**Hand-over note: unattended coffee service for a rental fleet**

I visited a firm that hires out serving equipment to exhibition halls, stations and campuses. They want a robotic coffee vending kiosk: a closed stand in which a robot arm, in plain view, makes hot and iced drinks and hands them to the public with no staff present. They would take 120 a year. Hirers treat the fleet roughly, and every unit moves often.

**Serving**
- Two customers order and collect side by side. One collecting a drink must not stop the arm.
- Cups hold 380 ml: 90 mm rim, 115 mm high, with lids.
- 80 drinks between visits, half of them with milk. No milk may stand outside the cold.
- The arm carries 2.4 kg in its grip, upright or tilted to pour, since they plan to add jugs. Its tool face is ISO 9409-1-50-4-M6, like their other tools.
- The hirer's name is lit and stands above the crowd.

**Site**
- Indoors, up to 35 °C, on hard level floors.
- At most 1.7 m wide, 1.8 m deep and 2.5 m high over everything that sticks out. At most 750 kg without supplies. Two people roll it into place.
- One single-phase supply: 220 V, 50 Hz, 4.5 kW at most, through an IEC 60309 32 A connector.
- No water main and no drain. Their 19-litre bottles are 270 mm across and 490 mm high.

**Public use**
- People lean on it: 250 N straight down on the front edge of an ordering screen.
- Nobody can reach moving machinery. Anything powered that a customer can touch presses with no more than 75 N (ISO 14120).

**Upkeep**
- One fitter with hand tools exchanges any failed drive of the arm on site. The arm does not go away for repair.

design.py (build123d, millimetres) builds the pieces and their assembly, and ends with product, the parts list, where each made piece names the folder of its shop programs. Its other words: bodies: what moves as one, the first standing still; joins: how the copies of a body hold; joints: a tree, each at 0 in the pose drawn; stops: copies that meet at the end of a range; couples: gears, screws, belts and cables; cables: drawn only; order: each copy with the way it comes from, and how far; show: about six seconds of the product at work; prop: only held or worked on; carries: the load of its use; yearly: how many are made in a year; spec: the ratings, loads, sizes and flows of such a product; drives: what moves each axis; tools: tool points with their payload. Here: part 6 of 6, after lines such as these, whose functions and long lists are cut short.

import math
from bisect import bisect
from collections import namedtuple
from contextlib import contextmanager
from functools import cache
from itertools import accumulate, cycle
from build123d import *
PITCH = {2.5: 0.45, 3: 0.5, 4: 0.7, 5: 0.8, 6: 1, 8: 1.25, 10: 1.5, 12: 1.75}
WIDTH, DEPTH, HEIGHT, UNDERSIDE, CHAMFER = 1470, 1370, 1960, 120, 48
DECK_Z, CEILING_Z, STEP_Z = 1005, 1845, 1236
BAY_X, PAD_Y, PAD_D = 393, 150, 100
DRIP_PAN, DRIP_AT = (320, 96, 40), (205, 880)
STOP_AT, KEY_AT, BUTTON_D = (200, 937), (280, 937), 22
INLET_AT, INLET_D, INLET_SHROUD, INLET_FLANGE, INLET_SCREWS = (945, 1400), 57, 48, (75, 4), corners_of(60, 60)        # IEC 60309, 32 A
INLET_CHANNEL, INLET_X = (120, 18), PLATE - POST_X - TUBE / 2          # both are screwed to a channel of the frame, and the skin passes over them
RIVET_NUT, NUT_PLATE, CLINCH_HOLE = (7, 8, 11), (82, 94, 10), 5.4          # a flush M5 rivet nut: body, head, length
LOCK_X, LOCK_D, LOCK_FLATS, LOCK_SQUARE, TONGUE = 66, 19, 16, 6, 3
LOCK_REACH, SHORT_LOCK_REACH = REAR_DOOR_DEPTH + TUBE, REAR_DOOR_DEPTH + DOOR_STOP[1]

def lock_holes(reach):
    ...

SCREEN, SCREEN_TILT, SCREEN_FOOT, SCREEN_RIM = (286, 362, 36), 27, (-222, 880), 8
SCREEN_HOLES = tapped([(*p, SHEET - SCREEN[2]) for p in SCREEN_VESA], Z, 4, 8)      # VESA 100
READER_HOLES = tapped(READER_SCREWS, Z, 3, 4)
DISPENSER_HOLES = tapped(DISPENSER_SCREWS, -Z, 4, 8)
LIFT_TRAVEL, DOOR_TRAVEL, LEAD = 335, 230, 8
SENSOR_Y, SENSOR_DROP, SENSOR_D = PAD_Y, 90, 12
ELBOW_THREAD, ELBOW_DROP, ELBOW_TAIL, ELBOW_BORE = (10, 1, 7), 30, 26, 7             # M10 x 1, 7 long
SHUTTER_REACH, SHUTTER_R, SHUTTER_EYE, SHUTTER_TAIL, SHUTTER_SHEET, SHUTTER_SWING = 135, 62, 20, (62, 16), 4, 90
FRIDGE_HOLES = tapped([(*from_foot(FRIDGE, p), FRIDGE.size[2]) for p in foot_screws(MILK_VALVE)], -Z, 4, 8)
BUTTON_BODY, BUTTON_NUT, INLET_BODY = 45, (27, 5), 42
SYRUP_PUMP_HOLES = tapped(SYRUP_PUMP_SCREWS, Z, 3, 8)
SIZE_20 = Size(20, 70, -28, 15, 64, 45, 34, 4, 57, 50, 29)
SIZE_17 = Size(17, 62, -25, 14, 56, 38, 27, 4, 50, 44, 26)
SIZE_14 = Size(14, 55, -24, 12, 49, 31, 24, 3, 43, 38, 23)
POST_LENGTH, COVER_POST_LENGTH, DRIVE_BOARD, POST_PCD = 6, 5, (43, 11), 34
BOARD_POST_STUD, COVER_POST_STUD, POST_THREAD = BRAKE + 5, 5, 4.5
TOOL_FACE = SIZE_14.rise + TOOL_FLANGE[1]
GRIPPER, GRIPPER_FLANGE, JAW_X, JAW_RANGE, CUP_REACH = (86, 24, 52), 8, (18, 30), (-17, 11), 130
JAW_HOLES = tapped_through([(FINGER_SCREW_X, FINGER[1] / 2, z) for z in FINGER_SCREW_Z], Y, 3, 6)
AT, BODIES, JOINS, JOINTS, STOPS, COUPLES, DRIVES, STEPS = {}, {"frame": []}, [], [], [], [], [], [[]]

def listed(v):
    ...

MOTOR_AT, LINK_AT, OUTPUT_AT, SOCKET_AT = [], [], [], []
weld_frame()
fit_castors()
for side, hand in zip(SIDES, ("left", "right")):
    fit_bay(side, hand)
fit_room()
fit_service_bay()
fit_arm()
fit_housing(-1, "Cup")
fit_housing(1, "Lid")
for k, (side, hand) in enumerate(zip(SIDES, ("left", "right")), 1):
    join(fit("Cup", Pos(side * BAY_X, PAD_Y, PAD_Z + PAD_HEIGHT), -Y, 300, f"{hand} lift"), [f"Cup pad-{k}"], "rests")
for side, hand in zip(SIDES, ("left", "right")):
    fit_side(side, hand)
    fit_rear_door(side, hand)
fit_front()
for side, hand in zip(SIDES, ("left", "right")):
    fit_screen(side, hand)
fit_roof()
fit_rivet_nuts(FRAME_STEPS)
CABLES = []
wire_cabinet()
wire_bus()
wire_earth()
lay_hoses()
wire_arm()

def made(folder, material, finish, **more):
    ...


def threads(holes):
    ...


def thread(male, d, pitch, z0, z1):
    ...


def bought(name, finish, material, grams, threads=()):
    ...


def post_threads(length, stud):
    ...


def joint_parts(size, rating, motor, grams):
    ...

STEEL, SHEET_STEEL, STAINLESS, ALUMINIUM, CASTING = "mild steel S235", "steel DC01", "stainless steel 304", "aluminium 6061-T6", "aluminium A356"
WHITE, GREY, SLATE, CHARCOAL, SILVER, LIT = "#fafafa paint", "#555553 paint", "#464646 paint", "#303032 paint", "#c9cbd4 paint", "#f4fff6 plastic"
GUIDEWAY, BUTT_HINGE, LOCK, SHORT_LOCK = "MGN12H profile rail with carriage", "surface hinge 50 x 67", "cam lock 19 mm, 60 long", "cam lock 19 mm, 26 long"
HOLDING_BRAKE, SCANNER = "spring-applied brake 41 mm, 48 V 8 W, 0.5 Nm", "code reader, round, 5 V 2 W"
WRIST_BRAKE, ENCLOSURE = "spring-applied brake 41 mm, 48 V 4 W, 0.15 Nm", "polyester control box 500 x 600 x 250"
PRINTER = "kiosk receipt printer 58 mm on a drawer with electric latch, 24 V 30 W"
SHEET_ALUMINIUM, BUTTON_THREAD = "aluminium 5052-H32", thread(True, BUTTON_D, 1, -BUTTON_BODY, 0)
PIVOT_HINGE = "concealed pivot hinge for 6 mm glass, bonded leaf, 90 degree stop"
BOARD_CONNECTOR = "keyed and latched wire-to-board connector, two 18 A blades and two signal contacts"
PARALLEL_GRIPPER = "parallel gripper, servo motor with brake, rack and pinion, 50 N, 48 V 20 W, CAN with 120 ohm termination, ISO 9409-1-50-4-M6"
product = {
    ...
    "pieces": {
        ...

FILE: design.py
        "Residual current device": bought("residual current device 30 mA 220 V 40 A, DIN rail clip", "light grey plastic", "PA6", 220),
        "Breaker": bought("circuit breaker 220 V 6 to 16 A, DIN rail clip", "light grey plastic", "PA6", 115),
        "Terminal block": bought("distribution and earth terminal block, DIN rail clip", "green plastic", "PA6", 140),
        "Contactor": bought("contactor 25 A DC with mirror contact, coil 24 V, DIN rail clip", "dark grey plastic", "PA6", 480),
        "Safety relay": bought("configurable safety relay, 28 inputs, ten safe outputs of 2 A, four signal outputs, CAN, 24 V, DIN rail clip", "yellow plastic", "PA6", 420),
        "Shunt regulator": bought("shunt regulator 48 V with inrush limiter, clamps at 51 V, DIN rail clip", "aluminium", "aluminium", 220),
        "Arm supply": bought("power supply 220 V to 48 V 960 W, DIN rail clip", "aluminium", "aluminium", 2470),
        "Control supply": bought("power supply 220 V to 24 V 480 W, DIN rail clip", "aluminium", "aluminium", 1500),
        "Computer": bought("fanless industrial PC with two isolated CAN ports and RS-232, 24 V 30 W, DIN rail clip", "black paint", "aluminium", 1400),
        "Arm fuse": bought("fuse terminal with 16 A slow fuse, two poles, DIN rail clip", "light grey plastic", "PA6", 45),
        "Router": bought("router with 4G, 24 V 6 W, DIN rail clip", "dark grey plastic", "ABS", 350),
        "Fuse module": bought("fuse module 24 V, eight channels of 2 to 10 A, DIN rail clip", "light grey plastic", "PA6", 160),
        "Spout block": made("spout_block", STAINLESS, "stainless steel"),
        "Spout tube": made("spout_tube", STAINLESS, "stainless steel"),
        "Screw M4x20": {"bought": "ISO4762 M4x20"},
        "Brewer": bought("bean-to-cup brewer with milk frother, hot rinse outlet, drain and 1 kg hopper, RS-232 port, 220 V 2700 W, with thermostat and thermal fuse", "black paint", "steel", 36000),
        "Ice maker": bought("ice maker and dispenser, 65 kg a day, 3 kg store, RS-232 port, 220 V 400 W", "stainless steel", "steel", 42000),
        "Stop button": bought("emergency stop button 22 mm, two channels", "red plastic", "PC", 70, [BUTTON_THREAD]),
        "Key switch": bought("key switch 22 mm, two sprung positions, 24 V", "chrome", "zinc and PA6", 70, [BUTTON_THREAD]),
        "Button nut": bought("thin nut M22x1", "zinc steel", "steel", 9, [thread(False, BUTTON_D, 1, 0, BUTTON_NUT[1])]),
        "Mains inlet": bought("panel mains inlet 220 V 32 A, IEC 60309, IP44", "blue plastic", "PA6", 220),
        "Water pump": bought("dual-inlet bottled water pump with pressure switch and empty contact, 24 V 36 W", "black plastic", "PP", 1400),
        "Syrup rack": made("syrup_rack", STAINLESS, "stainless steel"),
        "Syrup pump": bought("peristaltic pump 24 V 6 W", "white plastic", "PA6", 130, threads(SYRUP_PUMP_HOLES)),
        "Button screw M3x8": {"bought": "ISO7380 M3x8"},
        "Syrup bottle": bought("syrup bottle 700 ml, empty", "clear", "glass", 500),
        "Fridge": bought("milk fridge 8 l, 2 to 6 C, with alarm contact, 220 V 90 W", "stainless steel", "steel", 22000, threads(FRIDGE_HOLES)),
        "Milk valve": bought("three-way milk and rinse solenoid valve with suction tube, food grade, 95 C, 24 V 6 W", "white plastic", "PPSU", 220),
        "Grounds bin": bought("bin 14 l", "dark grey plastic", "PP", 700),
        "Water bottle": bought("water bottle 19 l, empty", "#8fb8e0 plastic", "PC", 750),
        "Waste bucket": bought("bucket 20 l", "white plastic", "PP", 800),
        "Bucket lid": bought("lid for a 20 l bucket, with hose ports", "white plastic", "PP", 170),
        "Float switch": bought("float switch M12, reed contact, 24 V, with a two-core lead", "white plastic", "PP", 15, [thread(True, SENSOR_D, 1, 0, 14)]),
        "Leak sensor": bought("self-adhesive water leak sensor, 24 V", "white plastic", "ABS", 25),
        "Door switch": bought("safety door switch, plunger with 6 mm of travel, two channels, 24 V", "red plastic", "PA6-GF30", 45),
        "Screw M5x25": {"bought": "ISO4762 M5x25"},
        "Arm base": made("arm_base", ALUMINIUM, SILVER),
        "Socket plate": made("socket_plate", STAINLESS, "stainless steel"),
        "Base socket": bought("keyed circular socket M22, two poles 48 V 25 A and two for signals", "nickel", "brass and PA6", 55, [BUTTON_THREAD]),
        "Dowel 3x20": {"bought": "ISO2338 3x20"},
        "Dowel 4x8": {"bought": "ISO2338 4x8"},
        "Dowel 3x8": {"bought": "ISO2338 3x8"},
        "Pull dowel 5x16": bought("pull dowel ISO 8735 5 x 16", "steel", "hardened steel", 2.2),
        "Pull dowel 5x10": bought("pull dowel ISO 8735 5 x 10", "steel", "hardened steel", 1.3),
        "Tube bush": bought("plain bush 10 x 12 x 6, for fast dry running", "black plastic", "PTFE compound", 0.4),
        "Joint socket": bought("keyed plug and socket XT30 (2+2), 15 A and 30 A peak, in a self-adhesive holder", "yellow plastic", "PA6", 5),
        "Wrist socket": bought("keyed plug and socket, four poles at 2 mm, 6.5 A, in a self-adhesive holder", "black plastic", "PA6", 1.5),
        "Motor header": bought("low-profile pin header, three poles at 2.5 mm, 5 A and 10 A peak", "black plastic", "PBT", 0.2),
        "Motor socket": bought("low-profile socket strip, three poles at 2.5 mm, 5 A and 10 A peak", "black plastic", "PBT", 0.2),
        "Brake header": bought("low-profile pin header, two poles at 2.5 mm", "black plastic", "PBT", 0.13),
        "Brake socket": bought("low-profile socket strip, two poles at 2.5 mm", "black plastic", "PBT", 0.13),
        "Board socket": bought(f"socket of a {BOARD_CONNECTOR}", "black plastic", "PA6", 0.9),
        "Inlet plug": bought(f"plug of a {BOARD_CONNECTOR}", "white plastic", "PA6", 0.4),
        "Outlet plug": bought(f"plug with strain relief of a {BOARD_CONNECTOR}", "white plastic", "PA6", 0.45),
        "Cable tie": bought("cable tie 2.5 mm", "white plastic", "PA6", 0.07),
        "Bulk capacitor": bought("polymer capacitor 100 uF 63 V, 8 x 12", "aluminium", "aluminium", 1),
        "Tool plug": bought("keyed round panel plug 9 mm, four poles, 3 A", "black plastic", "PA6", 1.5),
        "Motor cup 20": made("motor_cup_20", ALUMINIUM, "aluminium"),
        "Rotor shaft": made("rotor_shaft", "alloy steel 42CrMo4", "steel"),
        "Bearing inner ring": {"bought": "BEARING 6802"},
        "Bearing outer ring": {"bought": "BEARING 6802"},
        "Front shield 20": made("front_shield_20", ALUMINIUM, "aluminium"),
        "Screw M3x30": {"bought": "ISO4762 M3x30"},
        "Brake disc": bought(HOLDING_BRAKE, "steel", "steel", 11),
        "Brake body": bought(HOLDING_BRAKE, "blackened steel", "steel", 52),
        "Wrist brake disc": bought(WRIST_BRAKE, "steel", "steel", 11),
        "Wrist brake body": bought(WRIST_BRAKE, "blackened steel", "steel", 52),
        "Motor encoder ring": bought("neodymium encoder ring 20 x 14 x 3, magnetised across", "nickel", "NdFeB", 3.6),
        "Wire tube 20": made("wire_tube_20", STAINLESS, "stainless steel"),
        "Output encoder ring": bought("reflective absolute code disc 22 x 10 on a push-on clip hub", "aluminium", "aluminium", 1),
        "Board post": bought("hexagon standoff M2.5 x 6, long stud", "brass", "brass", 1, post_threads(POST_LENGTH, BOARD_POST_STUD)),
        "Drive board": made("drive_board", "FR4", "green plastic"),
        "Cover post": bought("hexagon standoff M2.5 x 5", "brass", "brass", 0.6, post_threads(COVER_POST_LENGTH, COVER_POST_STUD)),
        "Screw M3x35": {"bought": "ISO4762 M3x35"},
        "Output flange 20": made("output_flange_20", ALUMINIUM, "aluminium"),
        "Screw M4x10": {"bought": "ISO4762 M4x10"},
        "Shoulder link": made("shoulder_link", CASTING, SILVER),
        "Countersunk screw M4x16": {"bought": "ISO10642 M4x16"},
        "Shoulder cover": made("shoulder_cover", "PA12", SILVER),
        "Cover seal": {"bought": "ORING 47x2"},
        "Seal washer": bought("sealing washer 5 x 2.6 x 0.5", "white plastic", "PA6", 0.01),
        "Screw M2.5x6": {"bought": "ISO4762 M2.5x6"},
        "Upper arm link": made("upper_arm_link", CASTING, SILVER),
        "Countersunk screw M4x10": {"bought": "ISO10642 M4x10"},
        "Motor cup 17": made("motor_cup_17", ALUMINIUM, "aluminium"),
        "Front shield 17": made("front_shield_17", ALUMINIUM, "aluminium"),
        "Wire tube 17": made("wire_tube_17", STAINLESS, "stainless steel"),
        "Output flange 17": made("output_flange_17", ALUMINIUM, "aluminium"),
        "Elbow cover": made("elbow_cover", "PA12", SILVER),
        "Elbow link": made("elbow_link", CASTING, SILVER),
        "Motor cup 14": made("motor_cup_14", ALUMINIUM, "aluminium"),
        "Front shield 14": made("front_shield_14", ALUMINIUM, "aluminium"),
        "Wire tube 14": made("wire_tube_14", STAINLESS, "stainless steel"),
        "Output flange 14": made("output_flange_14", ALUMINIUM, "aluminium"),
        "Wrist link": made("wrist_link", CASTING, SILVER),
        "Wrist cover": made("wrist_cover", "PA12", SILVER),
        "Hand link": made("hand_link", CASTING, SILVER),
        "Tool flange": made("tool_flange", ALUMINIUM, "aluminium"),
        "Gripper case": bought(PARALLEL_GRIPPER, "black paint", "aluminium", 400),
        "Gripper jaw": bought(PARALLEL_GRIPPER, "steel", "steel", 35, threads(JAW_HOLES)),
        "Second jaw": bought(PARALLEL_GRIPPER, "steel", "steel", 35, threads(JAW_HOLES)),
        "Screw M6x16": {"bought": "ISO4762 M6x16"},
        "Finger": made("finger", ALUMINIUM, "aluminium"),
        "Finger pin": {"bought": "ISO2338 5x30"},
        "Finger sleeve": bought("silicone sleeve 14 x 4.5 x 20", "black rubber", "silicone", 3),
        "Screw M3x12": {"bought": "ISO4762 M3x12"},
        "Screw M6x20": {"bought": "ISO4762 M6x20"},
        "Base collar": made("base_collar", STAINLESS, "stainless steel"),
        "Housing base": made("housing_base", SHEET_STEEL, SLATE),
        "Housing skin": made("housing_skin", SHEET_STEEL, SLATE),
        "Housing top": made("housing_top", SHEET_STEEL, SLATE),
        "Cup dispenser": bought("scroll cup dispenser for 90 mm cups, 24 V 6 W", "black plastic", "ABS", 1100, threads(DISPENSER_HOLES)),
        "Deck grommet": bought("grommet for a 20 mm hole in 3 mm", "black rubber", "rubber EPDM", 2),
        "Cup tube": made("magazine_tube", "acrylic", "#8d93a6 plastic"),
        "Lid dispenser": bought("lid dispenser for 90 mm lids, with a press ring of 30 mm stroke, 24 V 6 W", "black plastic", "ABS", 1100, threads(DISPENSER_HOLES)),
        "Lid tube": made("magazine_tube", "acrylic", "clear"),
        "Cup": {**bought("paper cup 380 ml", "#b98a56 paint", "card", 12), "prop": True},
        "Guard lock": bought("guard lock with spring-closed bolt, 1000 N, drawn back by 24 V, with ejector and two safety channels", "black plastic", "steel and PA6", 350),
        "Side pane": bought("toughened glass 6 mm, 629 x 829, polished edges", "clear", "glass", 7800),
        "Pivot leaf": bought(PIVOT_HINGE, "blackened steel", STAINLESS, 200),
        "Pivot bracket": bought(PIVOT_HINGE, "blackened steel", STAINLESS, 400),
        "Keeper": bought("keeper plate 22 x 40 x 3 with a tongue, for a guard lock with a bolt", "blackened steel", "steel", 28),
        "Button screw M5x16": {"bought": "ISO7380 M5x16"},
        "Left skin": made("left_skin", SHEET_STEEL, WHITE),
        "Skin cleat": made("skin_cleat", SHEET_STEEL, WHITE),
        "Skin shim": bought("spacer washer 15 x 5.3 x 3", "zinc steel", "steel", 3.6),
        "Left service panel": made("left_service_panel", SHEET_STEEL, WHITE),
        "Button screw M5x8": {"bought": "ISO7380 M5x8"},
        "Left rear door": made("left_rear_door", SHEET_STEEL, WHITE),
        "Hinge post leaf": bought(BUTT_HINGE, "stainless steel", STAINLESS, 55),
        "Hinge door leaf": bought(BUTT_HINGE, "stainless steel", STAINLESS, 50),
        "Lock body": bought(LOCK, "chrome", "zinc", 85, [thread(True, LOCK_D, 1, 0, 1 - LOCK_REACH)]),
        "Lock spindle": bought(LOCK, "chrome", "brass", 45, threads(lock_holes(LOCK_REACH))),
        "Short lock body": bought(SHORT_LOCK, "chrome", "zinc", 44, [thread(True, LOCK_D, 1, 0, 1 - SHORT_LOCK_REACH)]),
        "Short lock spindle": bought(SHORT_LOCK, "chrome", "brass", 24, threads(lock_holes(SHORT_LOCK_REACH))),
        "Lock nut": bought("thin nut M19x1", "zinc steel", "steel", 8, [thread(False, LOCK_D, 1, 0, 5)]),
        "Lock tongue": bought("straight tongue 36 for a cam lock", "zinc steel", "steel", 14),
        "Right skin": made("right_skin", SHEET_STEEL, WHITE),
        "Right service panel": made("right_service_panel", SHEET_STEEL, WHITE),
        "Right rear door": made("right_rear_door", SHEET_STEEL, WHITE),
        "Door stiffener": made("door_stiffener", STEEL, WHITE),
        "Left duct": made("left_duct", SHEET_STEEL, WHITE),
        "Right duct": made("right_duct", SHEET_STEEL, WHITE),
        "Duct tape": bought("self-adhesive foam tape 15 x 10, cut to length", "black rubber", "foam", 15),
        "Front surround": made("front_surround", SHEET_STEEL, WHITE),
        "Stud M4x15": {"bought": "STUD M4x15"},
        "Console": made("console", SHEET_STEEL, GREY),
        "Pocket box": made("pocket_box", SHEET_STEEL, GREY),
        "Recess box": made("recess_box", SHEET_STEEL, GREY),
        "Pocket lid": made("pocket_lid", SHEET_STEEL, GREY),
        "Receipt printer": bought(PRINTER, "black plastic", "ABS", 650),
        "Printer drawer": bought(PRINTER, "black plastic", "ABS", 450),
        "Light curtain": bought("slim safety light curtain bar, 220 long, 14 mm resolution, two channels, 24 V", "black plastic", "aluminium and PC", 55),
        "Hatch head": made("hatch_head", SHEET_STEEL, GREY),
        "Gutter": made("gutter", ALUMINIUM, "aluminium"),
        "Drain elbow": bought("elbow hose tail 10 mm, M10x1", "white plastic", "acetal (POM)", 6, [thread(True, *ELBOW_THREAD[:2], 0, ELBOW_THREAD[2])]),
        "Outer wiper": bought("self-adhesive flocked wiper strip for a 5 mm gap, cut to length", "black rubber", "rubber EPDM", 3.5),
        "Paper roll": {**bought("thermal paper roll 58 x 80", "white paint", "paper", 280), "prop": True},
        "Receipt bezel": made("receipt_bezel", "acrylic", "#8a8a8a plastic"),
        "Recess light": bought("flexible LED strip 16 mm, 24 V 2.4 W, cut to length", LIT, "PVC", 50),
        "Recess mask": made("recess_mask", SHEET_STEEL, GREY),
        "Hatch light": bought("flexible LED strip 16 mm, 24 V 2.4 W, cut to length", LIT, "PVC", 55),
        "Hatch mask": made("hatch_mask", SHEET_STEEL, GREY),
        "Card reader": bought("contactless card reader, round, 5 V 2 W", "black plastic", "PC", 220, threads(READER_HOLES)),
        "Button screw M3x5": {"bought": "ISO7380 M3x5"},
        "Code reader": bought(SCANNER, "black plastic", "PC", 220, threads(READER_HOLES)),
        "Scan window": bought(SCANNER, "white plastic", "PC", 4),
        "Window frame": made("window_frame", SHEET_STEEL, "black paint"),
        "Front pane": bought("toughened glass 6 mm, 1360 x 835", "clear", "glass", 17000),
        "Picture panel": made("picture_panel", "acrylic", "#1c0f0b plastic"),
        "Backlight": bought("LED backlight panel 1404 x 299, 24 V 25 W", "white plastic", "acrylic", 3000),
        "Window strip": bought("flexible LED strip 16 mm, 24 V 30 W, cut to length", LIT, "PVC", 320),
        "Picture strip": bought("flexible LED strip 16 mm, 24 V 20 W, cut to length", LIT, "PVC", 200),
        "Screen wedge": made("screen_wedge", SHEET_STEEL, GREY),
        "Nut bar": made("nut_bar", STEEL, GREY),
        "Screen case": made("screen_case", SHEET_STEEL, GREY),
        "Touch screen": bought("17 inch open-frame touch screen, 24 V 18 W, VESA 100", "#f7f5ee plastic", "glass and steel", 2600, threads(SCREEN_HOLES)),
        "Screen bezel": made("screen_bezel", STAINLESS, "stainless steel"),
        "Button screw M5x30": {"bought": "ISO7380 M5x30"},
        "Button screw M4x25": {"bought": "ISO7380 M4x25"},
        "Roof": made("roof", SHEET_STEEL, WHITE),
        "Fan": bought("fan 120 mm, 24 V 4 W, with filter", "black plastic", "PBT", 170),
        "Sign rim": made("sign_rim", SHEET_STEEL, WHITE),
        "Sign foot": made("sign_foot", SHEET_STEEL, WHITE),
        "Sign back": made("sign_back", SHEET_STEEL, WHITE),
        "Sign lamp": bought("LED light bar 1340 mm, 24 V 20 W", LIT, "aluminium and PC", 400),
        "Cable bush": bought("cable bush for a 10 mm hole, 50 long", "black plastic", "PA6", 2),
        "Sign face": made("sign_face", "acrylic", "#4f4d4d plastic"),
        "Sign boss": made("sign_boss", "acrylic", "clear"),
        "Rivet nut": bought("flush rivet nut M5", "zinc steel", "steel", 1.6, [thread(False, 5, PITCH[5], -3, -RIVET_NUT[2])]),
        **joint_parts(SIZE_20, "40 Nm, 82 Nm peak", "frameless brushless motor 50 x 18, 48 V 200 W, 0.58 Nm, 1.2 Nm peak", (215, 180, 190, 28, 75, 115, 40)),
        **joint_parts(SIZE_17, "24 Nm, 54 Nm peak", "frameless brushless motor 44 x 18, 48 V 150 W, 0.35 Nm, 0.8 Nm peak", (160, 125, 130, 19, 55, 90, 30)),
        **joint_parts(SIZE_14, "high-torque grade, 10 Nm, 36 Nm peak", "frameless brushless motor 38 x 18, 48 V 70 W, 0.18 Nm, 0.45 Nm peak", (132, 85, 100, 14, 38, 60, 20)),
    },
    "bodies": BODIES,
    "joins": JOINS,
    "joints": JOINTS,
    "stops": STOPS,
    "couples": COUPLES,
    "drives": DRIVES,
    "tools": [{"on": "Gripper case-1", "at": listed((OUTPUT_AT[-1] * Pos(0, 0, TOOL_FACE + CUP_REACH)).position), "payload_kg": 2.4}],        # 3 kg at the flange, less the gripper
    "cables": CABLES,
    "order": STEPS[0],
    "show": [
        {"move": {"J1": -24, "J2": -4, "J4": -38, "J5": 65, "J6": 3, "jaw": JAW_RANGE[1], "right lift": 50}, "seconds": 0.5},
        {"move": {"J1": -144, "J2": -20, "J3": -1, "J4": -59, "J5": 121, "J6": 17, "right lift": 120}, "seconds": 0.7},
        {"move": {"J1": -159.7, "J2": -69.5, "J3": -28, "J4": -70.8, "J5": 134.7, "J6": 24.9, "right lift": 170}, "seconds": 0.5},
        {"move": {"J1": -157.2, "J2": -87.2, "J3": -19.6, "J4": -67.1, "J5": 137.1, "J6": 15.9, "right lift": 200}, "seconds": 0.3},
        {"move": {"jaw": -4, "right lift": 230}, "seconds": 0.3},
        {"move": {"jaw": JAW_RANGE[1], "right lift": 260}, "seconds": 0.3},
        {"move": {"J1": -159.7, "J2": -69.5, "J3": -28, "J4": -70.8, "J5": 134.7, "J6": 24.9, "left lift": 40, "right lift": 300, "right shutter": 35}, "seconds": 0.4},
        {"move": {"J1": -144, "J2": -20, "J3": -1, "J4": -59, "J5": 121, "J6": 17, "left lift": 100, "right lift": LIFT_TRAVEL, "right shutter": SHUTTER_SWING}, "seconds": 0.6},
        {"move": {"J1": 55, "J2": -20, "J3": -10, "J4": 20, "J5": 95, "J6": -5, "left lift": 230, "right door": 120}, "seconds": 1.3},
        {"move": {"J1": 56, "J2": -66, "J3": -25, "J4": 23, "J5": 118, "J6": -12, "left lift": 290, "left shutter": 45, "right door": 180}, "seconds": 0.6},
        {"move": {"J1": 88.5, "J2": -65.1, "J3": -25.9, "J4": 17.2, "J5": 112.1, "J6": -9.3, "jaw": 0, "left lift": LIFT_TRAVEL, "left shutter": SHUTTER_SWING, "right door": DOOR_TRAVEL}, "seconds": 0.5},
        {"move": {"left door": DOOR_TRAVEL / 2}, "seconds": 1.2},
    ],
    "carries": [{"on": ["Cup pad-2"], "newtons": 6}],
    "spec": {"size": [WIDTH / 2 - INLET_X + INLET_FLANGE[1] + INLET_SHROUD, None, 2200], "grams": 550000, "volts": 220, "watts": 4500,
             "flows": [{"of": "water", "bar": 0, "in": [*DRIP_AT, DECK_Z - 10], "out": [*DRIP_AT, DECK_Z - DRIP_PAN[2] - 18], "bore": 8}],
             "loads": [{"on": "Screen case-1", "newtons": 250, "way": [0, 0, -1], "at": [-BAY_X, *SCREEN_FOOT]}]},       # a customer who leans on a screen
}
